Our finishing crews sand dry putty on interior walls and ceilings by hand, in dust and overhead. We want a battery-driven wall sanding robot that one operator can take from room to room.

1. Volume: 100 robots a year.
2. Sand walls and ceilings in rooms up to 3.2 m high, at 50 m² an hour on open wall.
3. Press on the surface with a force that can be set from 20 to 60 N. Keep the whole abrasive on a wall that is 10 mm out of true in 1 m.
4. The body, with its reaching gear drawn in, must pass a clear doorway of 850 x 2,000 mm. It may be 1,100 mm long. Site hoists allow 630 kg in all.
5. Move along a wall without turning round. Cross 20 mm thresholds and climb 6 degree ramps.
6. Run four hours on a charge at 48 V and a mean draw of 2 kW. Charge from a 220 V, 16 A site socket.
7. Collect its own dust through a class M filter and hold at least 60 litres. Our site extractors, with a 40 mm cuff, must be able to empty it.
8. The sanding head must come off at an ISO 9409-1-50-4-M6 face, so that other heads can follow.
9. People work nearby. It must stop before anyone reaches moving parts (distances to ISO 13855), and leave no finger traps (ISO 13854). Nothing may drop if power or a single drive part fails.
10. Use is indoors and dry, in fine gypsum dust; enclosure IP20.

We have a general engineering shop for sheet metal, machining, welding and assembly. Regular suppliers cover castings, forgings, mouldings, extrusions, printing, springs, gears, textiles, electronics and surface treatment.

The designer's answer:

**What the room asks of the machine**

- Energy: 2 kW x 4 h = 8 kWh. A 48 V, 173 Ah battery holds 8.3 kWh.
- Ramp: 550 kg x 9.81 x sin 6° = 564 N.
- Rate: 50 m²/h with a 350 mm disc needs a feed of at least 40 mm/s, before overlap.
- Height: the shroud's rubber band has a radius of 207 mm, so under a 3,200 mm ceiling the disc's centre must reach 2,993 mm.

**Three choices that set the layout**

| Question | Chosen | Alternative, and why it loses |
|---|---|---|
| Moving along the wall | Four driven Mecanum wheels | Two driven wheels must turn a 770 x 960 mm body, 1,190 mm across its rounded corners, for every side step. Steered wheels add four more drives under the deck. |
| Reaching the ceiling | Lift of 1,050 mm with a six-axis arm | With the same arm fixed at mid-height, 1,395 mm, the disc must rise 1,598 mm. The links give 610 + 570 + 132 = 1,312 mm. |
| Holding the force | Air cylinder with load cell in the head | The arm alone would have to correct every ripple through all its moving mass. |

The lift needs no second stage. A 615 mm carriage plate carries the arm's seat up past the 1,742 mm mast: the seat travels from 870 to 1,920 mm.

**Standing on four wheels**

A rigid frame would lift one wheel on rough floor. The front axle therefore rocks 2° each way, which lets one front wheel stand 22 mm above the other; the rear axle is fixed. The rear pair then takes the arm's whole sideways tipping moment, up to an estimated 265 kg on one wheel. The wheels are rated at 300 kg.

**Holding the carriage if belt or ball nut breaks**

A 25 x 10 ball screw drives the carriage between two size 25 rails. With a stretched arm, about 500 N m / (2 x 0.14 m) puts 1.8 kN on each block, against a 26.5 kN rating. A 3:1 belt under the deck keeps the servo out of the mast. If that belt breaks, the servo's brake is useless, so a second brake sits on the screw. It gives 4 N m; 75 kg needs 736 N x 0.01 m / 2π = 1.2 N m.

If the ball nut breaks, neither brake can hold the carriage, which would fall by up to 1,050 mm. A bronze catch nut, 20 mm thick, therefore sits under the ball nut's flange. It runs in the screw's groove without touching it. If the balls are lost, the carriage settles on it, and the screw's brake holds both.

**What each axis needs and gets**

Masses and friction are estimates. Axes 1 and 5 have only 6% to spare on them, so both stay unproven until arm and head are weighed.

| Axis | Needs | Gets, lasting / peak |
|---|---|---|
| Wheel | 564 N x 0.1015 m / 4 = 14 N m on the ramp | 50 / 120 N m |
| Lift | 0.74 kN | 3.8 / 10 kN |
| 1, base | 265 N m in wall passes down to 0.35 m below the axis; for lower ones the robot stands nearer | 281 / 484 N m |
| 2, shoulder | 60 N x 1.31 m = 79 N m from the push, plus weight where the axis leans | 281 / 484 N m |
| 3, elbow | 60 N x 0.70 m = 42 N m from the push, plus weight where the axis leans | 134 / 229 N m |
| 4 and 5, wrist | axis 5: 9.81 x (11.6 kg x 0.28 m + 3 kg x 0.44 m) = 45 N m, head level; axis 4: about 53 N m in its worst pose | 48 / 107 N m |
| 6, flange | below axis 5, as the head's weight lies near its axis | 48 / 107 N m |
| Float | 60 N + (7.9 + 3) kg x 9.81 = 167 N at the ceiling | 200 / 240 N |
| Disc | 0.6 x 60 N x 0.117 m = 4.2 N m | 6.8 / 20 N m |

Each arm joint is a hollow cartridge: frameless motor, strain wave reducer with a crossed-roller output bearing, brake and two encoders. The elbow's motor gives 1.4 N m x 160 x 0.6 = 134 N m. In the large joints the reducer sets the limit. Stretched out level, axes 1 to 3 carry up to four fifths of their peak, above their lasting torque; axis 4 slightly passes its own in its worst pose. The arm may only pass through such poses, or rest in them on its brakes.

**Keeping a 350 mm disc flat**

The head floats 40 mm on two ball splines. Their grooves carry the overhanging shroud, an estimated 32 N m against 64. Stops catch the yoke 2.5 mm before either end of the piston's travel, so a bump bypasses the 200 N load cell.

A sprung gimbal lets the disc tilt 8°. Its stiffness is estimated at 0.6 N m per degree. At 20 N the pad's edge stays loaded up to 20 x 0.175 / 4 = 0.88 N m. Less 0.24 N m of friction, that allows 1.1°. The two lower springs are 11 mm longer, to carry the shroud's overhang at a wall.

**Dust from disc to site extractor**

Dust passes through the shroud and a 40 mm hose into a box with a filter and blower at the top. Plates at 56° lead to a 130 x 70 mm port with a sliding gate. A funnel below ends in a 40 mm tube at the rear. The walls are 3 mm with a stay between front and back, because a blocked hose puts the blower's 20 kPa on them.

**Making 100 a year**

| Pieces | Material | Process, and what it asks |
|---|---|---|
| Deck, beams, axle bars | S235 | Laser or saw, drill, weld; flat and straight shapes |
| Cabinet, dust box | DC01, S235 | Laser, bend, weld; constant sheet thickness |
| Mast | 6063-T6 | Extrusion; rail seats carry 1.5 mm stock and are milled in one clamping |
| Joint housings, elbow corner | A356 | Sand casting, milling; open mouths support the core |
| Motor cans, flanges, hubs | 6061-T6 | Turning; features on one axis |
| Rotor shafts | 7075-T6 | Turning, milled flats |
| Wheel shafts, spindle | C45 | Turning, keyways |
| Link tubes | 6061-T6 | Sawn tube with turned ends |
| Battery lid | ABS | Vacuum forming; 3° draft |
| Recess cups, joint caps, funnel | PA12 | Printing; no tools |
| Shroud | 5052-H32 | Spinning; round with a 14 mm corner |
| Arm sleeve | Fabric | Shaped and sewn halves |

Wheels, gearmotors, rails, screw, reducers, motors, brakes, battery, scanners and the wheel, lift and spindle drives are bought. The arm joints' drive boards and the relay board are circuit boards of our own.

**Leads and hose**

An energy chain takes power, data, air and the dust hose to the carriage. The arm's 48 V and CAN leads run through the hollow joints. Hose, sanding motor cable and air tubes run outside in sliding holders, with a spare loop for the elbow's swing.

**Assembly and service**

Weld the deck, then hang the axles. Build the mast with rails and screw, and stand it on two dowels. Tighten the screw's lower support last, so that it follows the nut. Add belt, screw brake and belly pan, then cabinet, dust box and battery. Joint cartridges are built on the bench, and the arm grows from its foot outward. The head, also built on the bench, is screwed to its base plate on the tool flange. The safety edge comes last. A lift-off door opens to the electrics, and a rear hatch to the dust box.

**Check against the brief**

| Need | Verdict |
|---|---|
| 100 a year | The processes suit this number |
| 3.2 m rooms | Height met: the disc's centre reaches 1,920 + 1,312 = 3,232 mm; passes near the floor are to be tested |
| 50 m²/h | To be tested |
| 20 to 60 N | Met by the cylinder's range; control to be tested |
| 10 mm in 1 m (0.57°) | 1.1° by calculation, if the lower springs balance the shroud's overhang exactly. At 0.57° only 0.88 - 0.24 - 0.34 = 0.30 N m is left for an error, a tenth of the 3 N m they carry; their tolerance has to be worked out, and the head tested |
| Doorway, length | Met by the body with the lift lowered: 770 wide, 1,745 high, 960 long; the arm's travelling pose is to be proved |
| 630 kg | Met with the dust box empty: 550 kg, which leaves 80 kg for dust or an operator, less what the larger battery and the added brakes weigh |
| Sideways travel | Met |
| 20 mm threshold | 27 mm clearance under the lowest screws; climbing to be tested |
| 6° ramp | Met on drive force, with the arm drawn in |
| Four hours, 220 V charging | Run time met only by a new battery, fully emptied: 4.15 h. Aged to the usual 80% it lasts 3.3 h, so it must grow to about 8 / 0.8 = 10 kWh; its room, and its added weight out of the hoist's spare 80 kg, have to be worked out. Charging met: 220 V x 16 A = 3.5 kW leaves the 3 kW charger 0.5 kW for losses |
| 60 litres, class M | Met: about 67 litres below the filter, without the hopper |
| 40 mm cuff | The tube fits; emptying is to be tested |
| Head comes off at ISO 9409-1-50-4-M6 | Met but for one plug. With the float housing screwed straight to the face, the four screws would lie inside it, and the head would have to be partly taken apart. A base plate therefore forms the housing's floor. Four M4 screws, reached through the 30 mm gap in front of the wrist, free the whole head; the plate's own four M6 screws then lie open. Axis 5 has only 3 N m left, and each 10 mm further out would take (11.6 + 3) kg x 9.81 x 0.01 m = 1.4 N m, but as its own floor the plate moves the head no further out. Hose, cables and air tubes are parted first; the lead from the wrist needs a plug, still to be chosen, that passes its gland's 6.5 mm bore beside the cylinder sensor's 3 mm lead |
| Stopping distance | Scanner fields of 0.75 + 1.95 = 2.7 m; to be tested. Stretched level with the disc, 456 mm from axis 5, facing outward, the arm would reach 610 + 570 + 456 - 385 = 1,251 mm past the body's side. A safety-rated limit in the arm controller therefore keeps it within 0.75 m; with drive boards of our own, that rating is still to be proved |
| Finger gaps | 30 mm beside the carriage, above the 25 mm needed; the rest to be checked. The float's gap closes from 40 mm to nothing and needs a soft bellows round it; room for the folds beside the sanding motor, and their push past the load cell, have to be checked |
| No drop | Missed in part. Brakes hold lift and arm if power fails, and the lift if its belt breaks; the catch nut holds the lift if its ball nut breaks. A broken arm reducer is not covered, and without air the head sinks up to 40 mm in its float. A brake on each arm joint's output and a rod lock in the float must hold them. The joint brakes' torque, and room for them and the rod lock, have to be worked out, and their weight burdens lift, wheels and the arm itself. Axis 1 has only 281 - 265 = 16 N m to spare, so the robot must stand nearer the wall; axis 4 has none, so the wrist needs stronger motors, up to its reducers' lasting 64 N m |
| IP20 | Vents are 6 mm high, under the 12.5 mm limit; the 70 x 106 mm window for the energy chain's leads is open round them and needs a cover; the brushed lid slot is to be tested, and so is how well the filtered fan, which blows inward, keeps gypsum dust out |

These weak spots stay open:

- With the arm stretched downhill and the lift up, one wheel would carry an estimated 313 kg, above its rating. The robot must travel with its arm drawn in. On a slope, a safety-rated tilt sensor must let arm and lift do nothing but draw in, and stop the wheels until both have. The safety controller can only cut the drives' torque, so how it lets them draw in has to be worked out.
- At the ceiling the free disc leans up to 5.5° about each axis, and the wrist must offset it.
- The shroud keeps the disc's edge 32 mm from a corner; that strip would stay hand work, which the brief doesn't allow for. Either the buyer agrees to it, which has still to be asked, or a smaller head for edges must be added.

**An arm and a head that can still fall**

The joints' output brakes, the stronger wrist motors, the float's rod lock and bellows, and the safety-rated tilt sensor with its interlock aren't yet in the model that follows. All of them hold up its release, because people work nearby. So does the proof of the reach limit's rating. The larger battery and the cover for the leads' window aren't in the model either.

design.py (build123d, millimetres) builds the pieces and their assembly, and ends with product, the parts list, where each made piece names the folder of its shop programs. Its other words: bodies: what moves as one, the first standing still; joins: how the copies of a body hold; joints: a tree, each at 0 in the pose drawn; flexible: thin and springy; stops: copies that meet at the end of a range; couples: gears, screws, belts and cables; rolls: how it runs on the floor; springs: their two ends; cables: drawn only; order: each copy with the way it comes from, and how far; show: about six seconds of the product at work; along: threaded on before the wire is fixed; slings: cloth or cord fast to two bodies; bends: pressed aside as the other moves; yearly: how many are made in a year; spec: the ratings, loads, sizes and flows of such a product; drives: what moves each axis; tools: tool points with their payload; unit: two parts of one bought reducer or screw. Part 1 of 6:

FILE: design.py
"""Wall sanding robot: Mecanum base, ball screw lift, six-axis arm, floating sanding head and dust extraction."""

import functools
from contextlib import contextmanager
from math import copysign, cos, hypot, pi, radians, sin, sqrt, tan
from types import SimpleNamespace

from build123d import *


# ---------------------------------------------------------------- sizes
# Pieces of the deck and the cabinet share one origin: the floor under the middle of the deck.

# Deck
DECK_W, DECK_L, DECK_T, DECK_R = 730, 920, 12, 30
DECK_Z = 258
UNDER_Z = DECK_Z - DECK_T
EDGE_T, EDGE_H = 20, 28  # the edge stands 8 ahead of fenders and hub caps
EDGE_RAIL, EDGE_RAIL_Z, EDGE_SCREW_Z = (8, 24), UNDER_Z, UNDER_Z + 5  # C-rails back the edge and hold its foot
BEAM_W, BEAM_H, BEAM_WALL = 40, 60, 4
BEAM_X, BEAM_Y = 225, 230
PAN_X, PAN_Y, PAN_Z, PAN_T = 360, 155, 30, 3
PAN_WINDOW, PAN_WINDOW_AT = (70, 110), (-55, 140)
SCANNER_X, SIDE_SCANNER_X, SIDE_SCANNER_Z, SCANNER_FOOT = 92, 318, 149, 36  # one safety scanner on each axle, beside the pivot, and one in each window of the pan

# Wheels and axles; an axle's origin lies between its wheels, on their axis
WHEEL_R, WHEEL_W, WHEEL_IN, WHEELBASE = 101.5, 110, 262, 730
ROLLERS, ROLLER_R, ROLLER_L = 8, 21.5, 109
ROLLER_PIN = 10  # heavy-duty wheels: the front axle rocks, so the rear pair takes the arm's whole moment as well as the dust
AXLE_X, AXLE_W, AXLE_H, PIVOT_Z = 240, 60, 40, 80
AXLE_GAP = UNDER_Z - WHEEL_R - PIVOT_Z - AXLE_H / 2
CHEEK_T, CHEEK_R, FENDER_T = 12, 105, 2
PIVOT_D, BUSH_D, BUSH_FLANGE, LUG_T, LUG_Y = 16, 22, 3, 20, 43.2
SEAT_XS, ROCK = (120, 200), 2  # spacers of the rear axle, and buffers that let one front wheel rise 22 mm
HUB_IN, HUB_OUT, HUB_PILOT, HUB_PCD, GEAR_PCD = 196, 258, 74, 100, 73
HUB_BEARING = (35, 62, 14)  # 6007
HUB_BEARING_AT = (204, 244)
WHEEL_SEAT, WHEEL_PCD, CAP_PCD = 272, 56, 110

# Cabinet
SHEET, SILL_T, ROOF_T = 2, 4, 3
CAB_X, TOWER_X, TOWER_Y, BAY_Y, CAB_Y = 345, -125, 50, 200, 430
SILL_Z = DECK_Z + SILL_T
CAB_Z = SILL_Z + 1250
ROOF_Z = CAB_Z + ROOF_T
TOP_X, TOP_Z = -115, 1735
HOOD_X, HOOD_Y, HOOD_Z, HOOD_NOTCH = -155, 330, 1745, (-235, 1625)
LIDAR_AT = (-288, 258)
FLAP, FLAP_AT = 130, [(-256, 1422), (-256, 892)]
STOP_AT, RESET_AT = (-274, 1183), (-274, 1112)
CUP, CUP_DEEP, CUP_SHALLOW, CUP_WALL = 74, 30, 8, 3
PANEL_CUP, GRIP_CUP = (220, 84), (146, 62)
BUTTON_HOLE = 22.3  # IEC 60947-5-1 panel hole
PANEL_X, PANEL_T, PANEL_Y, PANEL_FLANGE, PANEL_GAP = -137, 3, (60, 390), 30, 9  # electrical panel
DOOR_Y, DOOR_Z, DOOR_GAP, DOOR_FLANGE, DOOR_SWING = (110, 400), (290, 1488), 2, 18, 198  # the tower's side is the door to the electrics
HINGE_D, HINGE_ZS, LOCK_Y, LOCK_IN, LOCK_DEEP, DOOR_STOP_T = 10, (420, 890, 1360), 175, 34, 14, 3

# Battery box
BOX_X, BOX_Y, BOX_Z, BOX_R = 232, -420, 575, 40
SEAM_Z, SEAM_XS = 410, (-257, 175)
LID_Z, LID_T, LID_SKIRT, LID_R = 587, 4, 30, 10
FINGER_GAP, BRUSH_Y = 30, 10  # round the carriage plate in the lid's slot, more than the 25 of ISO 13854; a brush closes the slot
BATTERY, BATTERY_AT = (480, 320, 280), (-56, -215)
TAB, TAB_T = 30, 4

# Lift
MAST_X, MAST_FRONT, MAST_BACK, MAST_TOP = 105, 15, 190, 1730
SLOT_X, RAIL_SEAT, GROOVE_X, GROOVE_Y = 85, 90, 38, 126  # inside of the extruded mast
MAST_PORTS = [(s * x, y) for s in (-1, 1) for x, y in ((95, 26), (95, 95), (93, 178))]
RAIL_X, RAIL_Z, RAIL_L, RAIL_PITCH, RAIL_H = 58, 1015, 1290, 60, 40  # size 25 profile rail
RAIL_W, SEAT_X, SEAT_SHOULDER, SEAT_STOCK = 23, 70, 3, 1.5  # seats and datum shoulders of the rails are milled in one clamping
BLOCK_DZ, BLOCK_L, BLOCK_HOLES = 70, 84, 35
SCREW_Y, SCREW_FOOT, SCREW_L, LEAD = 88, 280, 1432, 10  # 25 x 10 ball screw
PLATE_W, PLATE_H, PLATE_T, PLATE_Z = 250, 615, 25, 1210
SADDLE_W, SADDLE_H, SADDLE_T = 166, 230, 50
SADDLE_Z = PLATE_Z + 5 + SADDLE_H / 2
NUT_BLOCK, NUT_PCD, CATCH_T = (70, 67, 50), 51, 20  # the catch nut holds the carriage if the ball nut breaks
LIFT_RANGE = (-840, 210)
ARM_Z = 1710
LIFT_TEETH, LIFT_CENTRES, LIFT_BELT_Z = (84, 28), 153.5, 216  # belt 600-5M-15
BRAKE_Z, BRAKE_D, BRAKE_H, BRAKE_PCD, BRACKET_T, BRACKET_Y = 191, 84, 25, 74, 4, 80  # the brake on the screw holds the carriage without the belt
BELLOWS_X, BELLOWS_Y = 82, (17, 47)
CHAIN_X, CHAIN_W, CHAIN_T, CHAIN_FIXED, CHAIN_MOVING, CHAIN_TOP = 205, 140, 56, 1070, 1480, 1725  # at the lift's ends 12 of the moving strand and 107 of the fixed one are still straight
CHAIN_LANES = {"bus": (153, 9), "motor": (169, 10), "air": (184, 6), "exhaust": (196, 6), "hose": (247, 40)}  # x and diameter
SLACK_X, SLACK_YS, SLACK_DROP = 112, (-28, -104), 90  # the outer leads' spare loop hangs with the hose's, clear of the battery box, and pays out as the elbow swings over

# Dust box
BIN_X, BIN_Y, BIN_TOP, BIN_KNEE = (-124, 315), (220, 426), 1480, 420
BIN_T, BIN_FLOOR_T, BIN_LID_T, STAY_X = 3, 6, 6, 158  # walls and stay bear the blower's 20 kPa with the hose blocked
GATE_X, GATE_Y, GATE_PORT, GATE_LAP, GATE_STROKE, GATE_REAR = 80, 291, (130, 70), (12, 8), 150, 399
HOPPER_ANGLE, CHUTE, CHUTE_Z = 56, (140, 80, 3), 160
FUNNEL_WALL, FUNNEL_COLLAR, FUNNEL_Z, FUNNEL_YS = 2.5, 20, 49, (200, 455)  # its tube runs under the rear motors
HATCH, HATCH_AT, HATCH_LAP, HATCH_T, HATCH_GASKET, HATCH_SQUEEZED = (220, 160), (20, 590), 22, 3, 4, 3
GATE_T, GUIDE_T, FELT_T = 4, 6, 2.5  # the felt is squeezed by a fifth
BIN_FLOOR = DECK_Z + GUIDE_T + BIN_FLOOR_T
INLET_AT, FILTER_AT, FILTER_D, FILTER_PCD = (200, 500), (60, 315), 150, 180
HOSE_D, EYE_D, CLIP_EYE, CLIP_SEAT = 40, 20, (-34, 24), 3.5
EXHAUST_D, EXHAUST_Z, EXHAUST_REACH, EXHAUST_HOLE = 45, 125, 85, 54  # the blower's outlet, above its seat and from its axis

# Arm joints: hollow strain wave unit, frameless motor, brake and bearing to their makers' sheets
# A joint's origin is the seat of its reducer, with z toward the output.
LARGE = SimpleNamespace(
    name="Large", size=32, ratio=160, flange=147, flange_t=11, pcd=132, screw=5, screw_l=25, body=115, depth=32.5, out_z=25, length=65.5, bore=36, shaft=44,
    out_d=97, out_pcd=72, out_n=12, out_screw=5, in_d=54, in_pcd=45, in_screw=4, stator=100, stack=20, coil=6, gap_d=75, rotor_bore=62, grip=25,
    can=120, can_floor=-71.5, bearing=(30, 42, 7), brake=96, brake_t=16, steady=(20, 27, 4), barrel=156, drop=48, branch=94, socket=100, spigot=100, window=60)
MEDIUM = SimpleNamespace(
    name="Medium", size=25, ratio=160, flange=115, flange_t=9, pcd=102, screw=4, screw_l=20, body=90, depth=27.5, out_z=21, length=55.5, bore=29, shaft=35,
    out_d=76, out_pcd=57, out_n=12, out_screw=4, in_d=42, in_pcd=35.5, in_screw=3, stator=85, stack=13, coil=5.5, gap_d=63, rotor_bore=51, grip=20,
    can=94, can_floor=-59.5, bearing=(25, 37, 7), brake=80, brake_t=14, steady=(17, 23, 4), barrel=124, drop=44, branch=80, socket=100, spigot=84, window=54)
SMALL = SimpleNamespace(
    name="Small", size=20, ratio=100, flange=95, flange_t=8, pcd=84, screw=3, screw_l=20, body=74, depth=25.5, out_z=19, length=51.5, bore=21, shaft=26,
    out_d=62, out_pcd=46, out_n=8, out_screw=4, in_d=34, in_pcd=27.5, in_screw=3, stator=70, stack=10, coil=5, gap_d=51, rotor_bore=40, grip=15,
    can=78, can_floor=-52.5, bearing=(20, 32, 7), brake=70, brake_t=12, steady=(15, 21, 4), barrel=104, drop=35, branch=69, socket=76, spigot=76, window=38)
CAN_FLANGE, CAN_WALL, RING_T, CAST_WALL, COLLAR = 4, 9, 12, 5, 9
LEAD_NOTCH, LEAD_ROOM, WAVE_T, WAVE_SQUEEZE = 10, 10.5, 0.4, 0.3  # the motor's leads stand out from the stator by less than LEAD_ROOM
SOCKET_WALL, SOCKET_DEEP, SPIGOT_L, SOCKET_ROW, SINK, SLIP = 7, 17, 16, 9, 0.5, 0.1
SOCKET_PIN, GLUE_PLAY, FLAT_PLAY = (4, 12), 0.05, 0.2
CAP_DEEP, CAP_WALL = 38, 2.5
BOARD_NOTCH, PLUG_Z, SMALL_PLUG_Z = (18, 31), 19, 9  # where the wires leave the mated plugs and the lugs, above the board's underside
BOARD_PLUGS = {"plus": (-6, 28), "minus": (4.5, 28), "centre": (15, 3.5), "side": (15, -3.5), "motor": (0, -18.9), "brake": (18, -16), "encoder": (-17, -22)}
BOARD_D, BOARD_FLAT, BOARD_HOLE, BOARD_PCD, BOARD_T, STANDOFF = 84, 34, 14, 60, 1.6, 14
for joint in (LARGE, MEDIUM, SMALL):
    joint.in_z = joint.out_z + 1 - joint.length
    joint.stack_z = joint.in_z - 3 - joint.stack
    joint.brake_z = joint.can_floor - CAN_WALL
    joint.ring_z = joint.brake_z - joint.brake_t
    joint.mouth_z = joint.out_z + 5.5
    joint.face_z = joint.out_z + COLLAR
    joint.rear_z = -joint.drop - joint.socket / 2 - SOCKET_WALL - 3
    joint.land = joint.out_d + 5
    joint.tube = joint.steady[0]
    joint.steady_z = joint.in_z - joint.grip + 3.5
    joint.flats = joint.bearing[0] - 1.2

FOOT_D, FOOT_H, FOOT_T, FOOT_PCD = 190, 62, 14, 170
FOOT_WAIST, FOOT_GLAND_Z = 146, 24
UPPER_ARM, FOREARM, UPPER_WALL, FORE_WALL, TUBE_STOCK = 610, 570, 7, 6, 2  # the tubes are 2 larger than their turned ends
POST_XS, POST_L, POST_HOLE, CLIP_H = (170, 330), 40, 14, 28  # posts that carry the hose along the upper arm
CORNER_FACE, CORNER_BRANCH, CORNER_REAR = 66, 80, -48
TOOL_L, TOOL_PCD, TOOL_PILOT = 27, 50, 31.5  # ISO 9409-1-50-4-M6
LEAN, SHOULDER, ELBOW = 14, -77.5, 96
CLOTH = 1.5

# Head; its origin is the middle of the tool flange, with z toward the wall and y up
FLOAT_D, FLOAT_BORE, FLOAT_L, FLOAT_PCD, FLOAT_STROKE = 110, 94, 93, 102, 40
BASE_RIM, BASE_T = 4, 6  # the base plate is the float housing's floor, and lets the head come off whole
# Pushed home, the yoke lands on the guide block; run out, buffers on the guide rods land on the bushes. The piston stays 2.5 off either end, so that a bump goes past the load cell
CYLINDER_L, CYLINDER_STROKE, PORT_ZS, HEAD_GLAND_Z = 77.5, 45, (26, 81), 13
GUIDE_BLOCK, GUIDE_Y, GUIDE_ROD, GUIDE_ROD_L, GUIDE_BUSH = (110, 130, 17), 35, 12, 100, (21, 54)  # rods and bushes are compact ball splines, whose grooves bear the shroud's overhang
FLOAT_BUFFER, FLOAT_WASHER_T = (20, 5), 3
GUIDE_TOP = FLOAT_L + GUIDE_BLOCK[2]
YOKE_Z, YOKE_T, YOKE_W, YOKE_X = GUIDE_TOP + FLOAT_STROKE / 2, 5, 96, 42
LEAD_Z, LEAD_GROOVE = YOKE_Z - 8, (8, 10)  # the load cell's lead dips into a groove at the end of the float
GIMBAL_Z, GIMBAL_T, GIMBAL_BORE, TILT, STOP_X = 194, 16, 58.8, 8, 22
GIMBAL_PIN, GIMBAL_BUSH, STOP_PIN = 8, (10, 5), 6
YOKE_BUSH_L, YOKE_BUSH_FLANGE = 5.5, (15, 1)  # ISO 3547-1; the shroud's weight rests on the lower bush's flange
# The lower two are longer by what carries the 3 N m of the overhanging shroud, so the pad stands square to a wall; hose and motor cable hang beside the pivot, and add next to nothing.
# At the ceiling it leans by up to 5.5 degrees about each axis, always the same way, and the wrist is set against that
SPRING_XY, SPRING_D, SPRING_WIRE, SPRING_COILS, SPRING_FREE, SPRING_BIAS, SPRING_PILOT = 30, 22, 2, 4.5, 40, 11, (17, 4)
QUILL_D, QUILL_Z, QUILL_PCD = 56, 169, 66
SPINDLE_D, SPINDLE_BEARING = 17, (17, 35, 10)  # 6003
CASE_Z, CASE_T, CASE_R, CASE_FLOOR, MOTOR_X, DISC_TEETH = 225, 32, 70, 9, -105.5, (72, 24)  # belt 465-5M-15
MOTOR_SLIDE, NUT_TRAVEL, NUT_SLOT, NUT_FLOOR = 2, 3.5, 8.2, 4  # the motor slides each way, on nuts that lie in slots
SHROUD_Z, SHROUD_R, SHROUD_DEEP, SHROUD_CORNER, SHROUD_T = CASE_Z + CASE_T, 200, 64, 14, 2.5
PORT_Y, PORT_PCD = -155, 52
PAD_D, PAD_Z, PAD_PLATE, PAD_FOAM, PAD_PCD = 350, 332, 3, 10, 56
FACE_Z = PAD_Z + PAD_PLATE + PAD_FOAM + 1

# Fits, on the diameter: bearing rings, which also lie between shoulders; m6 dowels, which have nothing else to hold them; keyed hubs
PRESS, DOWEL_PRESS, KEYED_PLAY = 0.01, 0.03, 0.02

# Keys and screws; M12 x 1.5 is the thread of the cable glands
KEY_L, BELT_W = 14, 15
CLINCH = {4: (5.4, 7.9), 5: (6.4, 8.7)}  # shank and body of a self-clinching nut
PITCH = {3: 0.5, 4: 0.7, 5: 0.8, 6: 1, 8: 1.25, 10: 1.5, 12: 1.5}
CLEAR = {3: 3.4, 4: 4.5, 5: 5.5, 6: 6.6, 8: 9, 10: 11}
CORE = {3: 2.5, 4: 3.3, 5: 4.2, 6: 5, 8: 6.8, 10: 8.5, 12: 10.5}
CAP_HEAD = {3: (5.5, 2.5), 4: (7, 3), 5: (8.5, 4), 6: (10, 5), 8: (13, 6), 10: (16, 8)}

X, Y, Z = Vector(1, 0, 0), Vector(0, 1, 0), Vector(0, 0, 1)
HOME = Location()
CUT = Mode.SUBTRACT
HANG = (Align.CENTER, Align.CENTER, Align.MAX)
STAND = (Align.CENTER, Align.CENTER, Align.MIN)


# ---------------------------------------------------------------- features
def spots(points, way):
    """Places at these points, with z pointing out of the work along way."""
    return [Plane(tuple(p), z_dir=way).location for p in points]


def circle(pcd, n, start=0):
    return [(pcd / 2 * cos(radians(start + 360 * k / n)), pcd / 2 * sin(radians(start + 360 * k / n))) for k in range(n)]


def on_z(points, z, way=1):
    return spots([(x, y, z) for x, y in points], Z * way)


def on_y(points, y, way=1):
    return spots([(x, y, z) for x, z in points], Y * way)


def on_x(points, x, way=1):
    return spots([(x, y, z) for y, z in points], X * way)


def four(a, b, at=(0, 0)):
    return [(at[0] + s * a, at[1] + t * b) for s in (-1, 1) for t in (-1, 1)]


def sunk(places, by):
    return [p * Pos(0, 0, -by) for p in places]


def within(frame, places):
    return [frame * p for p in places]


def block(x0, x1, y0, y1, z0, z1, r=0, mode=Mode.ADD):
    """A block between these faces, its upright edges rounded by r."""
    with BuildSketch(Plane.XY.offset(z0)) as plan:
        with Locations(((x0 + x1) / 2, (y0 + y1) / 2)):
            RectangleRounded(x1 - x0, y1 - y0, r) if r else Rectangle(x1 - x0, y1 - y0)
    extrude(plan.sketch, z1 - z0, mode=mode)


def rod(d, z0, z1, at=((0, 0),), mode=Mode.ADD):
    with Locations(*[(x, y, z0) for x, y in at]):
        Cylinder(d / 2, z1 - z0, align=STAND, mode=mode)


def studs(places, d, height):
    with Locations(*places):
        Cylinder(d / 2, height, align=STAND)


def outline(points, plane=Plane.XY):
    """A face through points (u, v) or (u, v, corner radius)."""
    area = sum(a[0] * b[1] - a[1] * b[0] for a, b in zip(points, [*points[1:], points[0]]))
    with BuildSketch() as face:
        Polygon(*[p[:2] for p in (points if area > 0 else points[::-1])], align=None)
        for u, v, *r in points:
            if r and r[0]:
                fillet(face.vertices().sort_by_distance((u, v, 0))[0], r[0])
    return plane * face.sketch


def turned(profile, mode=Mode.ADD):
    """Revolves a profile of (diameter, z) or (diameter, z, chamfer) about z."""
    points = []
    for k, (d, z, *c) in enumerate(profile):
        here = Vector(d / 2, z)
        beside = [Vector(q[0] / 2, q[1]) for q in (profile[k - 1], profile[(k + 1) % len(profile)])]
        points += [here + (q - here).normalized() * c[0] for q in beside] if any(c) else [here]
    revolve(outline([(p.X, p.Y) for p in points], Plane.XZ), Axis.Z, mode=mode)


def folded(path, t, plane, length, r=None):
    """Sheet of thickness t that lies left of a path of (u, v) or (u, v, inside radius), drawn out from plane by length."""
    line = [Vector(p[:2]) for p in path]
    ways = [(b - a).normalized() for a, b in zip(line, line[1:])]
    face, back = [], []
    for k, p in enumerate(line):
        a, b = ways[max(k - 1, 0)], ways[min(k, len(ways) - 1)]
        q = p + Z.cross(a + b) * (t / (1 + a.dot(b)))
        inside, turn = path[k][2] if len(path[k]) > 2 else r or t, a.cross(b).Z
        radii = (0, 0) if abs(turn) < 1e-9 else (inside + t, inside) if turn > 0 else (inside, inside + t)
        face.append((p.X, p.Y, radii[0]))
        back.append((q.X, q.Y, radii[1]))
    extrude(outline(face + back[::-1], plane), length, dir=plane.z_dir)


def holes(places, d, depth):
    with Locations(*places):
        Cylinder(d / 2, depth, align=HANG, mode=CUT)


def clearance(places, m, depth):
    holes(places, CLEAR[m], depth)


def nut_holes(places, m, depth):
    """For self-clinching nuts."""
    holes(places, CLINCH[m][0], depth)


def blind(places, d, depth):
    """A drilled hole that ends in the drill's point."""
    holes(places, d, depth)
    with Locations(*sunk(places, depth)):
        Cone(0, d / 2, d / 2 * tan(radians(31)), align=HANG, mode=CUT)


def tapped(places, m, depth):
    """A blind thread, drilled three pitches deeper."""
    holes(places, m, depth)
    blind(places, CORE[m], depth + 3 * PITCH[m])


def countersunk(places, m, depth, sink=0):
    """Holes for ISO 10642 heads."""
    clearance(places, m, depth)
    mouth = 1.12 * m + sink
    with Locations(*places):
        Cone(m / 2, mouth, mouth - m / 2, align=HANG, mode=CUT)


def windows(places, w, h, depth, r=2):
    """Rounded cut-outs, w along each place's x."""
    with BuildSketch() as cut:
        RectangleRounded(w, h, r)
    for place in places:
        extrude(place * cut.sketch, -depth, mode=CUT)


def slots(places, length, w, depth):
    """Round-ended, with length between their centres along each place's x."""
    with BuildSketch() as cut:
        SlotCenterToCenter(length, w)
    for place in places:
        extrude(place * cut.sketch, -depth, mode=CUT)


def keyseat(r, z):
    """DIN 6885, 5 x 5, toward y in a shaft of radius r."""
    with BuildSketch(Plane.XZ.offset(3 - r)) as seat:
        with Locations((0, z)):
            SlotOverall(KEY_L, 5, rotation=90)
    extrude(seat.sketch, -4, mode=CUT)


def upright(point, way):
    """A place on an upright wall: z out along way, y up."""
    return Plane(point, x_dir=Z.cross(way), z_dir=way).location


def pitch_d(teeth):
    """Pitch diameter of an HTD 5M pulley."""
    return teeth * 5 / pi


def belt_face(r1, r2, centres, plane=Plane.XY):
    """The face round two circles, the second at x = centres."""
    c = (r1 - r2) / centres
    s = sqrt(1 - c * c)
    with BuildSketch() as face:
        Circle(r1)
        with Locations((centres, 0)):
            Circle(r2)
        add(outline([(r1 * c, -r1 * s), (centres + r2 * c, -r2 * s), (centres + r2 * c, r2 * s), (r1 * c, r1 * s)]))
    return plane * face.sketch


# ---------------------------------------------------------------- standard parts
def make_cap_screw(m, length):
    """ISO 4762."""
    head, key = CAP_HEAD[m]
    with BuildPart() as screw:
        turned([(0, -length), (m, -length), (m, 0), (head, 0), (head, m, m / 12), (0, m)])
        with BuildSketch(Plane.XY.offset(m)):
            RegularPolygon(key / 2, 6, major_radius=False)
        extrude(amount=-0.55 * m, mode=CUT)
    return screw.part


def make_button_screw(m, length):
    """ISO 7380."""
    head, high = 1.9 * m, 0.55 * m
    with BuildPart() as screw:
        turned([(0, -length), (m, -length), (m, 0), (head, 0), (head, 0.15 * high), (0.75 * head, 0.7 * high), (0.45 * head, high), (0, high)])
        with BuildSketch(Plane.XY.offset(high)):
            RegularPolygon({3: 2, 4: 2.5, 5: 3}[m] / 2, 6, major_radius=False)
        extrude(amount=-0.6 * high, mode=CUT)
    return screw.part


def make_countersunk_screw(m, length):
    """ISO 10642."""
    with BuildPart() as screw:
        turned([(0, -length), (m, -length), (m, -0.62 * m), (2.24 * m, 0), (0, 0)])
        with BuildSketch():
            RegularPolygon({4: 2.5, 5: 3, 6: 4, 8: 5, 10: 6}[m] / 2, 6, major_radius=False)
        extrude(amount=-0.4 * m, mode=CUT)
    return screw.part


def make_tapping_screw(d, length):
    with BuildPart() as screw:
        turned([(0, -length), (d, -length, d / 4), (d, 0), (1.9 * d, 0), (1.9 * d, 0.75 * d, 0.3 * d), (0, 0.75 * d)])
    return screw.part


def make_set_screw(m, length):
    """ISO 4026."""
    with BuildPart() as screw:
        turned([(0, -length), (m, -length, m / 8), (m, 0), (0, 0)])
        with BuildSketch():
            RegularPolygon(m / 4, 6, major_radius=False)
        extrude(amount=-m / 2, mode=CUT)
    return screw.part


def make_nut(m, flats, high):
    """ISO 4032."""
    with BuildPart() as nut:
        with BuildSketch():
            RegularPolygon(flats / 2, 6, major_radius=False)
            Circle(m / 2, mode=CUT)
        extrude(amount=high)
    return nut.part


def make_clinch_nut(m):
    shank, body = CLINCH[m]
    with BuildPart() as nut:
        turned([(m, -0.9), (shank, -0.9), (shank, 0), (body, 0), (body, 2), (m, 2)])
    return nut.part


def make_grommet(bore, hole, t):
    """The sheet's face lies on z = 0."""
    with BuildPart() as grommet:
        turned([(bore, -t - 3), (hole - 1, -t - 3), (hole + 1.4, -t - 0.8), (hole + 1.4, -t), (hole, -t), (hole, 0), (hole + 5, 0), (hole + 5, 2, 0.8), (bore, 2)])
    return grommet.part


def make_edge_trim(w, h, r, t):
    """A rubber channel round a window; the sheet's face lies on z = 0."""
    with BuildPart() as trim:
        for lip, z0, z1 in ((3, 0, 1.5), (0, -t, 0), (0.7, -t - 1.5, -t)):
            block(-w / 2 - lip, w / 2 + lip, -h / 2 - lip, h / 2 + lip, z0, z1, r + lip)
        block(2 - w / 2, w / 2 - 2, 2 - h / 2, h / 2 - 2, -t - 1.5, 1.5, r - 2, CUT)
    return trim.part


def make_gland():
    """M12 x 1.5."""
    with BuildPart() as gland:
        turned([(0, -8), (12, -8), (12, 5.5), (16.7, 5.5), (16.7, 17), (12, 22), (0, 22)])
        with BuildSketch():
            RegularPolygon(7.5, 6, major_radius=False)
        extrude(amount=3.5)
        rod(6.5, -8, 22, mode=CUT)
    return gland.part


def make_air_fitting():
    """M5, for a 4 mm tube."""
    with BuildPart() as fitting:
        turned([(0, -4), (5, -4), (5, 0), (9.8, 0), (9.8, 14.5), (8, 14.5), (8, 16.7), (0, 16.7)])
        with BuildSketch():
            RegularPolygon(5, 6, major_radius=False)
        extrude(amount=4)
        rod(2.5, -4, 2, mode=CUT)
        rod(4, 1.7, 16.7, mode=CUT)
    return fitting.part


def make_ring_terminal():
    """M6; the wire leaves along x."""
    with BuildPart() as terminal:
        rod(12, 0, 0.8)
        block(0, 12, -2, 2, 0, 0.8)
        studs(on_x([(0, 2)], 11), 4.9, 10.5)
        rod(6.4, 0, 0.8, mode=CUT)
    return terminal.part


def make_ring(bore, d, width):
    with BuildPart() as ring:
        turned([(bore, 0), (d, 0), (d, width), (bore, width)])
    return ring.part


def raceway(bore, d, width, floats, play=0):
    """The inner ring's outside, or the balls' row with play. The groove is drawn where the balls alone locate an outer ring that floats"""
    land, mid = bore + 0.4 * (d - bore) + play, width / 2
    return land, [(land, mid - 0.15 * width), (land - 0.15 * (d - bore), mid), (land, mid + 0.15 * width)] if floats else []


def make_bearing_inner(bore, d, width, floats=False):
    land, groove = raceway(bore, d, width, floats)
    with BuildPart() as ring:
        turned([(bore, 0, 0.3), (land, 0), *groove, (land, width), (bore, width, 0.3)])
    return ring.part


def make_bearing_outer(bore, d, width, floats=False):
    """With its balls and seals."""
    race, (seal, balls) = d - 0.3 * (d - bore), raceway(bore, d, width, floats, 0.1)
    with BuildPart() as ring:
        turned([(seal, 0.4), (race, 0.4), (race, 0), (d, 0, 0.3), (d, width, 0.3), (race, width), (race, width - 0.4), (seal, width - 0.4), *balls[::-1]])
    return ring.part


def make_circlip(groove, d, t):
    """DIN 471."""
    with BuildPart() as clip:
        turned([(groove, 0), (d, 0), (d, t), (groove, t)])
        block(0, d, -1.5, 1.5, 0, t, mode=CUT)
    return clip.part


def make_dowel(d, length):
    with BuildPart() as pin:
        turned([(0, 0), (d, 0, d / 16), (d, length, d / 16), (0, length)])
    return pin.part


def make_key(w, length):
    """DIN 6885 A, lying along z with its top toward y."""
    with BuildPart() as key:
        with BuildSketch(Plane.XZ):
            SlotOverall(length, w, rotation=90)
        extrude(amount=w / 2, both=True)
    return key.part


def make_standoff(length, m=3):
    """Male and female."""
    with BuildPart() as post:
        with BuildSketch():
            RegularPolygon({3: 5.5, 5: 8}[m] / 2, 6, major_radius=False)
        extrude(amount=length)
        rod(m, -m - 2, 0)
        rod(m, length - 7, length, mode=CUT)
    return post.part


def make_thumb_screw(length):
    """DIN 464, M5."""
    with BuildPart() as screw:
        turned([(0, -length), (5, -length, 0.5), (5, 0), (10, 0), (10, 7.5), (20, 7.5, 0.4), (20, 11.5, 0.4), (0, 11.5)])
    return screw.part


def make_hose_clip(eye=True):
    """The hose snaps in and can slide; it runs along y, CLIP_H above the seat on z = 0. The eye takes the motor cable and the air tubes."""
    r = HOSE_D / 2 + 1
    with BuildPart() as clip:
        with BuildSketch(Plane.XZ):
            with Locations((0, CLIP_H)):
                Circle(r + 3)
            with Locations((0, 5)):
                Rectangle(16, 10)
            if eye:
                with Locations(CLIP_EYE):
                    Circle(EYE_D / 2 + 3)
                    Circle(EYE_D / 2, mode=CUT)
            with Locations((0, CLIP_H)):
                Circle(r, mode=CUT)
            with Locations((0, CLIP_H + r)):
                Rectangle(26, r, mode=CUT)
        extrude(amount=8, both=True)
        clearance(on_z([(0, 0)], 10), 5, 10)
        holes(on_z([(0, 0)], 10), 10.5, 10 - CLIP_SEAT)
    return clip.part


def set_screw_hole(hub, r=None):
    """In a pulley's hub, beside the belt and opposite the keyway."""
    return on_y([(0, -BELT_W / 2 - 1.5 - hub[1] / 2)], -(r or hub[0] / 2), -1)


def make_pulley(teeth, bore, key, hub, flanges, set_screw=True):
    """HTD 5M, with a DIN 6885 keyway, a hub of (diameter, length), and flanges on the hub's side (-1) or the other (1)."""
    d, end = pitch_d(teeth) - 1.14, BELT_W / 2 + 1.5
    with BuildPart() as pulley:
        rod(d, -end, end)
        for side in flanges:
            rod(d + 6, *sorted((side * end, side * (end - 1))))
        rod(hub[0], -end - hub[1], -end)
        if set_screw:
            holes(set_screw_hole(hub), 4, hub[0] / 2)
        rod(bore + KEYED_PLAY, -end - hub[1], end, mode=CUT)
        block(-key / 2 - 0.01, key / 2 + 0.01, 0, bore / 2 + 0.45 * key, -end - hub[1], end, mode=CUT)
    return pulley.part


def make_belt(teeth, centres):
    r1, r2 = [(pitch_d(n) - 1.14) / 2 for n in teeth]
    with BuildPart() as belt:
        extrude(belt_face(r1 + 1.8, r2 + 1.8, centres), BELT_W / 2, both=True)
        extrude(belt_face(r1, r2, centres), BELT_W / 2, both=True, mode=CUT)
    return belt.part


def make_servo_case(length, shaft):
    """80 mm frame: pilot 70, bolt circle 90; the flange's face lies on z = 0, the body below."""
    with BuildPart() as case:
        block(-40, 40, -40, 40, -8, 0, 6)
        with BuildSketch(Plane.XY.offset(-8)):
            Rectangle(80, 80)
            with Locations(*four(40, 40)):
                Rectangle(28, 28, mode=CUT)
        extrude(amount=8 - length)
        rod(70, 0, 3)
        block(-14, 14, 40, 52, 6 - length, 34 - length, 3)  # plugs
        clearance(on_z(circle(90, 4, 45), 0), 6, 8)
        rod(shaft + 0.1, -40, 3, mode=CUT)
    return case.part


def make_servo_end():
    """The encoder's cover."""
    with BuildPart() as cover:
        turned([(0, -14), (72, -14, 4), (72, 0), (0, 0)])
    return cover.part


def make_keyed_shaft(d, length, key):
    with BuildPart() as shaft:
        turned([(0, -39.9), (d, -39.9), (d, length, 0.5), (0, length)])
        block(-key / 2, key / 2, 0, d / 2 + 0.4 * key, 7, length - 2)
    return shaft.part


# ---------------------------------------------------------------- deck
AXLE_YS = (-WHEELBASE / 2, WHEELBASE / 2)
LUG_SCREWS = on_z(four(30, LUG_Y, (0, AXLE_YS[0])), DECK_Z)
SEAT_POINTS = [(s * x, 0) for x in SEAT_XS for s in (-1, 1)]
SPACER_SCREWS = on_z([(x, AXLE_YS[1]) for x, _ in SEAT_POINTS], DECK_Z)
PAN_POINTS = four(PAN_X - 22, PAN_Y - 35)
MAST_SCREWS = on_z(MAST_PORTS, UNDER_Z, -1)
SUPPORT_POINTS = [(x, SCREW_Y + y) for x, y in circle(70, 4, 45)]
MOTOR_PLATE_SCREWS = on_z(four(30, 64, (LIFT_CENTRES + 4, SCREW_Y)), UNDER_Z - 6, -1)
SILL_SCREWS = on_z([(-320, 75), (-190, 75), (-320, 240), (-320, 385), (-60, 216), (120, 216), (300, 216), (329, 385)], SILL_Z)
BOX_SILL_SCREWS = on_z([(-326, -370), (-326, -60), (213, -370), (213, -60), (-150, -402), (120, -402)], SILL_Z)
BATTERY_POINTS = four(BATTERY[0] / 2 - 40, BATTERY[1] / 2 + 10, BATTERY_AT)
BIN_SCREWS = on_z([(-85, GATE_Y - 23), (-85, GATE_Y + 29), (-15, GATE_Y), (280, GATE_Y - 52)], UNDER_Z, -1)
MAST_DOWELS = [(-60, 100), (60, 100)]
BRACKET_POINTS = four(30, BRACKET_Y + 16, (0, SCREW_Y))
ACTUATOR_AT = (GATE_X + 62, 385)  # its clevis, with the gate shut
ACTUATOR_FEET = [(-250, 25), (-160, 25)]
ACTUATOR_POINTS = [(ACTUATOR_AT[0] + x, ACTUATOR_AT[1] + y) for x, y in ACTUATOR_FEET]
TILT_AT = (-230, -5)
DECK_CABLE_HOLES, MAST_CABLE_AT = [(-285, 130), (-225, 295)], (62, 160)
DECK_GROMMET, MAST_GROMMET, ROOF_GROMMET, TUBE_GROMMET = (44, 50), (15, 20), (34, 40), (8, 12)  # bore and hole
EARTH_AT = (-275, 225)
EDGE_RAILS = [(name, upright(way * reach + Z * EDGE_RAIL_Z, way), length)
              for name, across, reach, length in (("Long edge rail", X, DECK_W / 2, DECK_L - 2 * DECK_R), ("Short edge rail", Y, DECK_L / 2, DECK_W - 2 * DECK_R)) for way in (-across, across)]
FUNNEL_POINTS = [(x, CHUTE_Z + FUNNEL_COLLAR / 2) for x in (-45, 45)]


def edge_screws(length, z=0):
    pitch = round((length - 80) / 3, -1)
    return on_z([(pitch * (k - 1.5), EDGE_SCREW_Z - EDGE_RAIL_Z) for k in range(4)], z)


def make_deck_plate():
    with BuildPart() as deck:
        block(-DECK_W / 2, DECK_W / 2, -DECK_L / 2, DECK_L / 2, UNDER_Z, DECK_Z, DECK_R)
        holes(on_z([(0, SCREW_Y)], DECK_Z), 57.5, DECK_T)
        windows([Pos(LIFT_CENTRES + 1, SCREW_Y, DECK_Z)], 86, 108, DECK_T, 6)
        windows([Pos(GATE_X, GATE_Y, DECK_Z)], *GATE_PORT, DECK_T, 6)
        holes(on_z(DECK_CABLE_HOLES, DECK_Z), DECK_GROMMET[1], DECK_T)
        holes(on_z([MAST_CABLE_AT], DECK_Z), MAST_GROMMET[1], DECK_T)
        countersunk(LUG_SCREWS + SPACER_SCREWS, 10, DECK_T)
        holes(on_z(MAST_DOWELS, DECK_Z), 8 - DOWEL_PRESS, DECK_T)
        clearance(MAST_SCREWS, 10, DECK_T)
        clearance(BIN_SCREWS, 6, DECK_T)
        holes(sunk(SILL_SCREWS + BOX_SILL_SCREWS, SILL_T) + sunk(MOTOR_PLATE_SCREWS, 6) + on_z([*SUPPORT_POINTS, *PAN_POINTS, *BRACKET_POINTS, EARTH_AT], DECK_Z), 6, DECK_T)
        holes(on_z(BATTERY_POINTS, DECK_Z), 8, DECK_T)
        holes(ear_places("Tilt sensor", Pos(*TILT_AT, DECK_Z)), 4, DECK_T)
        for _, place, length in EDGE_RAILS:
            tapped(within(place, edge_screws(length)), 4, 8)
    return deck.part


def make_beam(length):
    """Box section along x, hanging from z = 0."""
    with BuildPart() as beam:
        with BuildSketch(Plane.YZ):
            with Locations((0, -BEAM_H / 2)):
                RectangleRounded(BEAM_W, BEAM_H, 2 * BEAM_WALL)
                RectangleRounded(BEAM_W - 2 * BEAM_WALL, BEAM_H - 2 * BEAM_WALL, BEAM_WALL, mode=CUT)
        extrude(amount=length / 2, both=True)
        holes(on_z([(length / 2 - 40, 0)], -BEAM_H, -1), 7, BEAM_WALL)  # vent
    return beam.part


def make_long_beam():
    return make_beam(2 * BEAM_Y + BEAM_W + 20)


def make_cross_beam():
    return make_beam(2 * BEAM_X - BEAM_W)


def make_chute():
    """It leads the dust past the rear axle into the funnel."""
    w, deep, wall = CHUTE
    with BuildPart() as chute:
        block(-w / 2, w / 2, -deep / 2, deep / 2, CHUTE_Z, UNDER_Z, 2 * wall)
        block(wall - w / 2, w / 2 - wall, wall - deep / 2, deep / 2 - wall, CHUTE_Z, UNDER_Z, wall, CUT)
        holes(on_y(FUNNEL_POINTS, -deep / 2, -1), 4, wall)
    return chute.part


def funnel_form(wall):
    """The funnel's inside, or grown by wall."""
    w, deep, r = CHUTE[0] + 0.6 + 2 * wall, CHUTE[1] + 0.6 + 2 * wall, 2 * CHUTE[2] + wall
    bore, throat = HOSE_D - 2 * FUNNEL_WALL + 2 * wall, HOSE_D - 4 * FUNNEL_WALL + 2 * wall
    with BuildPart() as form:
        with BuildSketch(Plane.XY.offset(CHUTE_Z)):
            RectangleRounded(w, deep, r)
        with BuildSketch(Plane.XY.offset(FUNNEL_Z + HOSE_D / 2 + 3)):
            RectangleRounded(throat, throat + 10, r)
        loft(ruled=True)
        block(-w / 2, w / 2, -deep / 2, deep / 2, CHUTE_Z, CHUTE_Z + FUNNEL_COLLAR, r)
        block(-throat / 2, throat / 2, -throat / 2 - 5, throat / 2 + 5, FUNNEL_Z, FUNNEL_Z + HOSE_D / 2 + 3, r)
        studs(on_y([(0, FUNNEL_Z)], FUNNEL_YS[0] - GATE_Y), bore, FUNNEL_YS[1] - FUNNEL_YS[0])
    return form.part


def make_dust_funnel():
    """The site's extractor is pushed on the tube's rear end with a 40 mm cuff, and draws air in at the front one; dust at rest heaps up short of both"""
    with BuildPart() as funnel:
        add(funnel_form(FUNNEL_WALL))
        add(funnel_form(0), mode=CUT)
        chamfer(funnel.faces().sort_by(Axis.Y)[-1].outer_wire().edges(), 1)
        clearance(on_y(FUNNEL_POINTS, -CHUTE[1] / 2 - 0.3 - FUNNEL_WALL, -1), 4, FUNNEL_WALL)
    return funnel.part


def edge_rail_section():
    """With its back on z = 0."""
    deep, high = EDGE_RAIL
    half = [(0, high / 2), (deep, high / 2), (deep, high / 2 - 3), (deep - 1.5, high / 2 - 3), (deep - 1.5, high / 2 - 1.5), (2, high / 2 - 1.5)]
    return outline([(v, u) for u, v in half] + [(-v, u) for u, v in half[::-1]], Plane.YZ)


def make_edge_rail(length):
    with BuildPart() as rail:
        extrude(edge_rail_section(), length / 2, both=True)
        clearance(edge_screws(length, 2), 4, 2)
    return rail.part


def make_safety_edge():
    """Its foot lies behind the rails' lips, clear of their screws."""
    with BuildPart() as edge:
        block(-DECK_W / 2 - EDGE_T, DECK_W / 2 + EDGE_T, -DECK_L / 2 - EDGE_T, DECK_L / 2 + EDGE_T, DECK_Z + 2 - EDGE_H, DECK_Z + 2, DECK_R + EDGE_T)
        fillet(edge.faces().filter_by(Axis.Z).edges(), 7)
        block(-DECK_W / 2, DECK_W / 2, -DECK_L / 2, DECK_L / 2, 0, DECK_Z + 2, DECK_R, CUT)
        for _, place, length in EDGE_RAILS:
            extrude(place * edge_rail_section(), length / 2, both=True, mode=CUT)
            windows([place * Pos(0, 0, 4.5)], length, EDGE_RAIL[1] - 2, 4.5, 0.5)
    return edge.part


CHARGER_AT = Pos(-40, -20, PAN_Z + PAN_T)
SCANNER_EARS = [(-36, -20), (36, -20)]
# The safety scanners hang head down, so that dust stays off their windows, and scan 126 to 139 above the floor
SIDE_SCANNERS = [upright((s * SIDE_SCANNER_X, PAN_WINDOW_AT[0], SIDE_SCANNER_Z), X * s) * Rot(0, 0, 180) for s in (-1, 1)]
SCANNER_FLOOR = SIDE_SCANNER_Z - PAN_Z - PAN_T
SCANNER_FOOT_SCREWS = on_y([(x, 10 - SCANNER_FOOT) for x in (-30, 30)], SCANNER_FLOOR - TAB_T, -1)


def pan_nuts():
    return ear_places("Charger", CHARGER_AT) + [p for place in SIDE_SCANNERS for p in within(place, sunk(SCANNER_FOOT_SCREWS, TAB_T))]


def make_scanner_bracket():
    """It stands on the pan's floor, and has the origin of its scanner."""
    with BuildPart() as bracket:
        folded([(SCANNER_FLOOR, -SCANNER_FOOT), (SCANNER_FLOOR, 0), (-40, 0)], TAB_T, Plane.YZ.offset(-45), 90)
        holes(on_z(SCANNER_EARS, 0), 4, TAB_T)
        clearance(SCANNER_FOOT_SCREWS, 4, TAB_T)
    return bracket.part


def make_belly_pan():
    with BuildPart() as pan:
        folded([(40 - PAN_X, UNDER_Z), (-PAN_X, UNDER_Z), (-PAN_X, PAN_Z), (PAN_X, PAN_Z), (PAN_X, UNDER_Z), (PAN_X - 40, UNDER_Z)], PAN_T, Plane.XZ.offset(-PAN_Y), 2 * PAN_Y, 4)
        windows([upright((s * PAN_X, *PAN_WINDOW_AT), X * s) for s in (-1, 1)], *PAN_WINDOW, PAN_T, 8)
        clearance(on_z(PAN_POINTS, UNDER_Z), 6, PAN_T)
        holes(on_z(PAN_POINTS, PAN_Z, -1), 14, PAN_T)  # for the driver
        nut_holes(pan_nuts(), 4, PAN_T)
    return pan.part


# ---------------------------------------------------------------- axles and wheels; a wheel's pieces have z along its axis, outward, and y up
CHEEK_POINTS = [(x, PIVOT_Z) for x in (-20, 0, 20)]
HUB_POINTS = [(HUB_PCD / 2 * cos(radians(a)), HUB_PCD / 2 * sin(radians(a))) for a in (0, 50, 130, 180)]
FENDER_SCREWS = [Plane(Vector(cos(radians(a)), sin(radians(a))) * (CHEEK_R + FENDER_T) + Z * (AXLE_X + CHEEK_T / 2), z_dir=(cos(radians(a)), sin(radians(a)), 0)).location for a in (15, 60, 120, 165)]
HUB_FLANGE = 12
BAR_SCANNER_AT = upright((-SCANNER_X, AXLE_W / 2, PIVOT_Z + SCANNER_EARS[0][1]), Y) * Rot(0, 0, 180)
BARS = {"front": Pos(0, AXLE_YS[0], WHEEL_R) * Rot(0, 0, 180), "rear": Pos(0, AXLE_YS[1], WHEEL_R)}


def make_axle_bar():
    with BuildPart() as bar:
        block(-AXLE_X, AXLE_X, -AXLE_W / 2, AXLE_W / 2, PIVOT_Z - AXLE_H / 2, PIVOT_Z + AXLE_H / 2)
        holes(on_y([(0, PIVOT_Z)], AXLE_W / 2), BUSH_D, AXLE_W)
        tapped(on_x(CHEEK_POINTS, AXLE_X) + on_x(CHEEK_POINTS, -AXLE_X, -1), 8, 16)
        tapped(on_z(SEAT_POINTS, PIVOT_Z + AXLE_H / 2), 10, 18)
        tapped(within(BAR_SCANNER_AT, on_z(SCANNER_EARS, 0)), 4, 9)
    return bar.part


def make_axle_cheek():
    with BuildPart() as cheek:
        with BuildSketch(Plane.XY.offset(AXLE_X)):
            Circle(CHEEK_R)
            add(outline([(-120, -120), (120, -120), (120, -25), (-120, -25)]), mode=CUT)
            with Locations((0, -30)):
                SlotCenterToCenter(60, HUB_PILOT + 0.4, rotation=90, mode=CUT)
        extrude(amount=CHEEK_T)
        clearance(on_z(CHEEK_POINTS, AXLE_X + CHEEK_T), 8, CHEEK_T)
        holes(on_z(HUB_POINTS, AXLE_X + CHEEK_T), 8, CHEEK_T)
        tapped(sunk(FENDER_SCREWS, FENDER_T), 4, 8)
    return cheek.part


def make_fender():
    with BuildPart() as fender:
        with BuildSketch(Plane.XY.offset(AXLE_X)):
            Circle(CHEEK_R + FENDER_T)
            Circle(CHEEK_R, mode=CUT)
            add(outline([(-120, -120), (120, -120), (120, 0), (-120, 0)]), mode=CUT)
        extrude(amount=WHEEL_IN + WHEEL_W - AXLE_X)
        clearance(FENDER_SCREWS, 4, 2 * FENDER_T)
    return fender.part


def make_pivot_lug():
    """Its origin lies on the pivot; z along the pin, y up."""
    top = AXLE_GAP + AXLE_H / 2
    with BuildPart() as lug:
        extrude(outline([(-45, top), (-45, top - 28, 6), (-16, -18, 14), (16, -18, 14), (45, top - 28, 6), (45, top)]), LUG_T / 2, both=True)
        holes(on_z([(0, 0)], LUG_T / 2), PIVOT_D, LUG_T)
        tapped(on_y([(-30, 0), (30, 0)], top), 10, 16)
    return lug.part


def make_pivot_pin():
    end, d = LUG_Y + LUG_T / 2, PIVOT_D - 0.04
    with BuildPart() as pin:
        turned([(0, -end - 4), (22, -end - 4, 0.5), (22, -end), (d, -end), (d, end + 0.1), (15.2, end + 0.1), (15.2, end + 1.2), (d, end + 1.2), (d, end + 4, 1), (0, end + 4)])
    return pin.part


def make_pivot_bush():
    with BuildPart() as bush:
        turned([(PIVOT_D + 0.03, -22), (BUSH_D + 0.03, -22, 0.5), (BUSH_D + 0.03, 0), (28, 0), (28, BUSH_FLANGE), (PIVOT_D + 0.03, BUSH_FLANGE)])
    return bush.part

def make_axle_spacer():
    with BuildPart() as spacer:
        turned([(11, 0), (40, 0, 1), (40, AXLE_GAP, 1), (11, AXLE_GAP)])
    return spacer.part


def make_axle_buffer():
    high = AXLE_GAP - (SEAT_XS[1] + 15) * tan(radians(ROCK))
    with BuildPart() as buffer:
        turned([(0, -14), (10, -14), (10, 0), (30, 0), (30, high), (0, high)])
    return buffer.part


def make_hub_housing():
    seat, width = HUB_BEARING[1] - PRESS, HUB_BEARING[2]
    inner, outer = HUB_BEARING_AT[0] + width, HUB_BEARING_AT[1]
    with BuildPart() as hub:
        turned([(seat, HUB_IN, 0.5), (84, HUB_IN, 1), (84, AXLE_X - HUB_FLANGE), (116, AXLE_X - HUB_FLANGE, 1), (116, AXLE_X, 0.5), (HUB_PILOT, AXLE_X), (HUB_PILOT, HUB_OUT, 1),
                (seat, HUB_OUT, 0.5), (seat, outer), (seat - 6, outer), (seat - 6, inner), (seat, inner)])
        clearance(on_z(HUB_POINTS, AXLE_X), 8, HUB_FLANGE)
        tapped(on_z(circle(GEAR_PCD, 4), HUB_IN, -1), 5, 10)
    return hub.part


def make_wheel_shaft():
    d, clip = HUB_BEARING[0] + PRESS, HUB_BEARING_AT[0]
    with BuildPart() as shaft:
        turned([(20, HUB_IN + 4, 0.5), (d, HUB_IN + 4, 0.5), (d, clip - 1.6), (33, clip - 1.6), (33, clip), (d, clip), (d, HUB_OUT), (42, HUB_OUT), (42, WHEEL_IN), (76, WHEEL_IN, 0.5),
                (76, WHEEL_SEAT, 0.5), (35.9, WHEEL_SEAT), (35.9, WHEEL_SEAT + 6, 1), (20, WHEEL_SEAT + 6, 0.5)])
        block(0, 12.8, -3, 3, HUB_IN, WHEEL_SEAT + 6, mode=CUT)  # keyway DIN 6885, 6 x 6
        holes(on_z(circle(WHEEL_PCD, 6), WHEEL_SEAT), 8, WHEEL_SEAT - WHEEL_IN)
    return shaft.part


def make_gearmotor_case():
    with BuildPart() as case:
        turned([(0, 120), (62, 120), (62, 150), (64, 150), (64, 156), (62, 156), (62, HUB_IN - 8), (84, HUB_IN - 8, 1), (84, HUB_IN), (61.95, HUB_IN), (61.95, HUB_IN + 3), (0, HUB_IN + 3)])
        block(-30, 30, -30, 30, 30, 112, 8)
        block(-32, 32, -32, 32, 112, 122, 6)
        block(-31, 31, -31, 31, 24, 32, 8)
        rod(56, 4, 24)
        block(8, 26, 26, 42, 36, 64, 3)  # plugs
        clearance(on_z(circle(GEAR_PCD, 4), HUB_IN), 5, 8)
        rod(20.06, HUB_IN - 40, HUB_IN + 3, mode=CUT)
        rod(28.1, HUB_IN - 20.1, HUB_IN - 7.9, mode=CUT)
    return case.part


def make_gearmotor_shaft():
    with BuildPart() as shaft:
        turned([(0, HUB_IN - 39.9), (20 - KEYED_PLAY, HUB_IN - 39.9), (20 - KEYED_PLAY, HUB_IN + 40, 1), (0, HUB_IN + 40)])
        rod(28, HUB_IN - 20, HUB_IN - 8)  # the inner ring of its bearing
        block(0, 12.5, -2.98, 2.98, HUB_IN + 8, HUB_IN + 36)
    return shaft.part


def roller_places(hand):
    return [Rot(0, 0, 360 * k / ROLLERS) * Pos(WHEEL_R - ROLLER_R, 0, WHEEL_IN + WHEEL_W / 2) * Rot(45 * hand, 0, 0) for k in range(ROLLERS)]


def make_mecanum_frame(hand):
    out = WHEEL_IN + WHEEL_W
    with BuildPart() as frame:
        turned([(80, WHEEL_IN), (194, WHEEL_IN, 2), (194, WHEEL_IN + 8), (92, WHEEL_IN + 8), (92, out - 8), (194, out - 8), (194, out, 2), (80, out),
                (80, WHEEL_SEAT + 12), (36, WHEEL_SEAT + 12), (36, WHEEL_SEAT), (80, WHEEL_SEAT)])
        with Locations(*roller_places(hand)):
            Cylinder(ROLLER_PIN / 2, ROLLER_L + 24)
        clearance(on_z(circle(WHEEL_PCD, 6), WHEEL_SEAT + 12), 8, 12)
        holes(on_z(circle(CAP_PCD, 4, 22.5), out), 4, 8)
    return frame.part


def make_mecanum_roller():
    tip = WHEEL_R - hypot(WHEEL_R - ROLLER_R, ROLLER_L / 2 * sin(radians(45))) - 0.8
    bore = ROLLER_PIN / 2 + 0.1
    with BuildPart() as roller:
        with BuildSketch(Plane.XZ):
            with BuildLine():
                ThreePointArc((tip, -ROLLER_L / 2), (ROLLER_R, 0), (tip, ROLLER_L / 2))
                Polyline((tip, ROLLER_L / 2), (bore, ROLLER_L / 2), (bore, -ROLLER_L / 2), (tip, -ROLLER_L / 2))
            make_face()
        revolve(axis=Axis.Z)
    return roller.part


def make_hub_cap():
    with BuildPart() as cap:
        rod(186, 0, SHEET)
        clearance(on_z(circle(CAP_PCD, 4, 22.5), SHEET), 4, SHEET)
        holes(on_z([(0, 0)], SHEET), 14, SHEET)
    return cap.part


# ---------------------------------------------------------------- lift
RAIL_ZS = [RAIL_PITCH * (k - 10.5) for k in range(22)]
RAIL_POINTS = [(s * RAIL_X, RAIL_Z + z) for s in (-1, 1) for z in RAIL_ZS]
END_STOPS = [Pos(s * RAIL_X, RAIL_SEAT, RAIL_Z) * Rot(0, turn, 0) * Pos(0, 0, RAIL_L / 2 + 16) for s in (-1, 1) for turn in (0, 180)]
LIMIT_AT = [(24, SADDLE_Z + travel + copysign(NUT_BLOCK[2] / 2 - 5, travel)) for travel in LIFT_RANGE]  # the nut block trips them 5 mm ahead of the stops
BLOCK_POINTS = [p for at in four(RAIL_X, BLOCK_DZ) for p in four(BLOCK_HOLES / 2, BLOCK_HOLES / 2, at)]
NUT_BLOCK_POINTS = four(27, 13)
SADDLE_POINTS = [(s * RAIL_X, z) for s in (-1, 1) for z in (-104, 0, 104)]
NUT_POINTS = [(NUT_PCD / 2 * cos(radians(a)), NUT_PCD / 2 * sin(radians(a))) for a in (0, 45, 135, 180, 225, 315)]
CHAIN_ARM_POINTS = [(116, CHAIN_MOVING + 15), (116, CHAIN_MOVING + 55)]
LIFT_HUB, SCREW_KEY_ZS = (32, 8), (LIFT_BELT_Z, BRAKE_Z - BRAKE_H / 2)
BRAKE_POINTS = circle(BRAKE_PCD, 3, 90)
JUNCTION_AT = upright((15, -PLATE_T, 1560), -Y) * Rot(0, 0, 90)
GRIP = 13  # under the heads in the saddle


def mast_section(stock=0):
    """As extruded, the rails' seats and shoulders have stock."""
    shoulder, seat = RAIL_X - RAIL_W / 2 + stock, RAIL_SEAT - stock
    half = [(GROOVE_X, GROOVE_Y, 3), (GROOVE_X, RAIL_SEAT - SEAT_SHOULDER, 1), (shoulder, RAIL_SEAT - SEAT_SHOULDER, 0), (shoulder, seat, 0), (SEAT_X, seat, 0), (SEAT_X, RAIL_SEAT + 1, 0), (SLOT_X, RAIL_SEAT + 1, 2),
            (SLOT_X, MAST_FRONT, 2), (MAST_X, MAST_FRONT, 2), (MAST_X, MAST_BACK, 4)]
    back = [(97, 134, 3), (97, 166, 3), (81, 166, 3), (81, 182, 3)]
    across = lambda points: [(-x, y, r) for x, y, r in points[::-1]]
    with BuildSketch() as section:
        add(outline(half + across(half)))
        add(outline(back + across(back)), mode=CUT)
        with Locations((-95, 61), (95, 61)):
            RectangleRounded(8, 46, 3, mode=CUT)
        with Locations((-71.5, 118), (71.5, 118)):
            RectangleRounded(51, 16, 3, mode=CUT)
    return section.sketch


def make_mast():
    with BuildPart() as mast:
        extrude(Pos(0, 0, DECK_Z) * mast_section(), MAST_TOP - DECK_Z)
        tapped(on_z(MAST_PORTS, DECK_Z, -1), 10, 26)
        blind(on_z(MAST_DOWELS, DECK_Z, -1), 8.1, 14)
        tapped(on_z(MAST_PORTS, MAST_TOP), 8, 22)
        tapped(on_y(RAIL_POINTS + [(p.position.X, p.position.Z) for p in END_STOPS], RAIL_SEAT, -1), 6, 14)
        holes(on_y([(x, z + dz) for x, z in LIMIT_AT for dz in (-12, 12)], GROOVE_Y, -1), 3, 8)
        holes(on_y(LIMIT_AT, GROOVE_Y, -1), 7, 8)  # cable ways
    return mast.part


def make_mast_head():
    with BuildPart() as head:
        block(-MAST_X, MAST_X, MAST_FRONT, MAST_BACK, 0, 12, 4)
        countersunk(on_z(MAST_PORTS, 12), 8, 12)
        holes(on_z(SUPPORT_POINTS, 12), 6, 12)
    return head.part


def make_rail():
    """Size 25; its seat lies on y = 0 and it stands out toward -y."""
    half = [(11.5, 0), (11.5, -8), (8.3, -11), (8.3, -15), (11.5, -18), (11.5, -22)]
    with BuildPart() as rail:
        extrude(outline(half + [(-x, y) for x, y in half[::-1]]), RAIL_L / 2, both=True)
        holes(on_y([(0, z) for z in RAIL_ZS], -22, -1), 7, 22)
        holes(on_y([(0, z) for z in RAIL_ZS], -22, -1), 11, 9)
    return rail.part


def make_rail_block():
    half = [(11.55, 0), (11.55, -8.05), (8.35, -11.05), (8.35, -14.95), (11.55, -17.95), (11.55, -22.05)]
    with BuildPart() as carriage:
        block(-24, 24, -RAIL_H, -5.5, -29, 29)
        block(-23, 23, 1 - RAIL_H, -6, -BLOCK_L / 2, BLOCK_L / 2, 2)
        extrude(outline(half + [(-x, y) for x, y in half[::-1]]), BLOCK_L, both=True, mode=CUT)
        holes(on_y(four(BLOCK_HOLES / 2, BLOCK_HOLES / 2), -RAIL_H, -1), 6, 8)
    return carriage.part
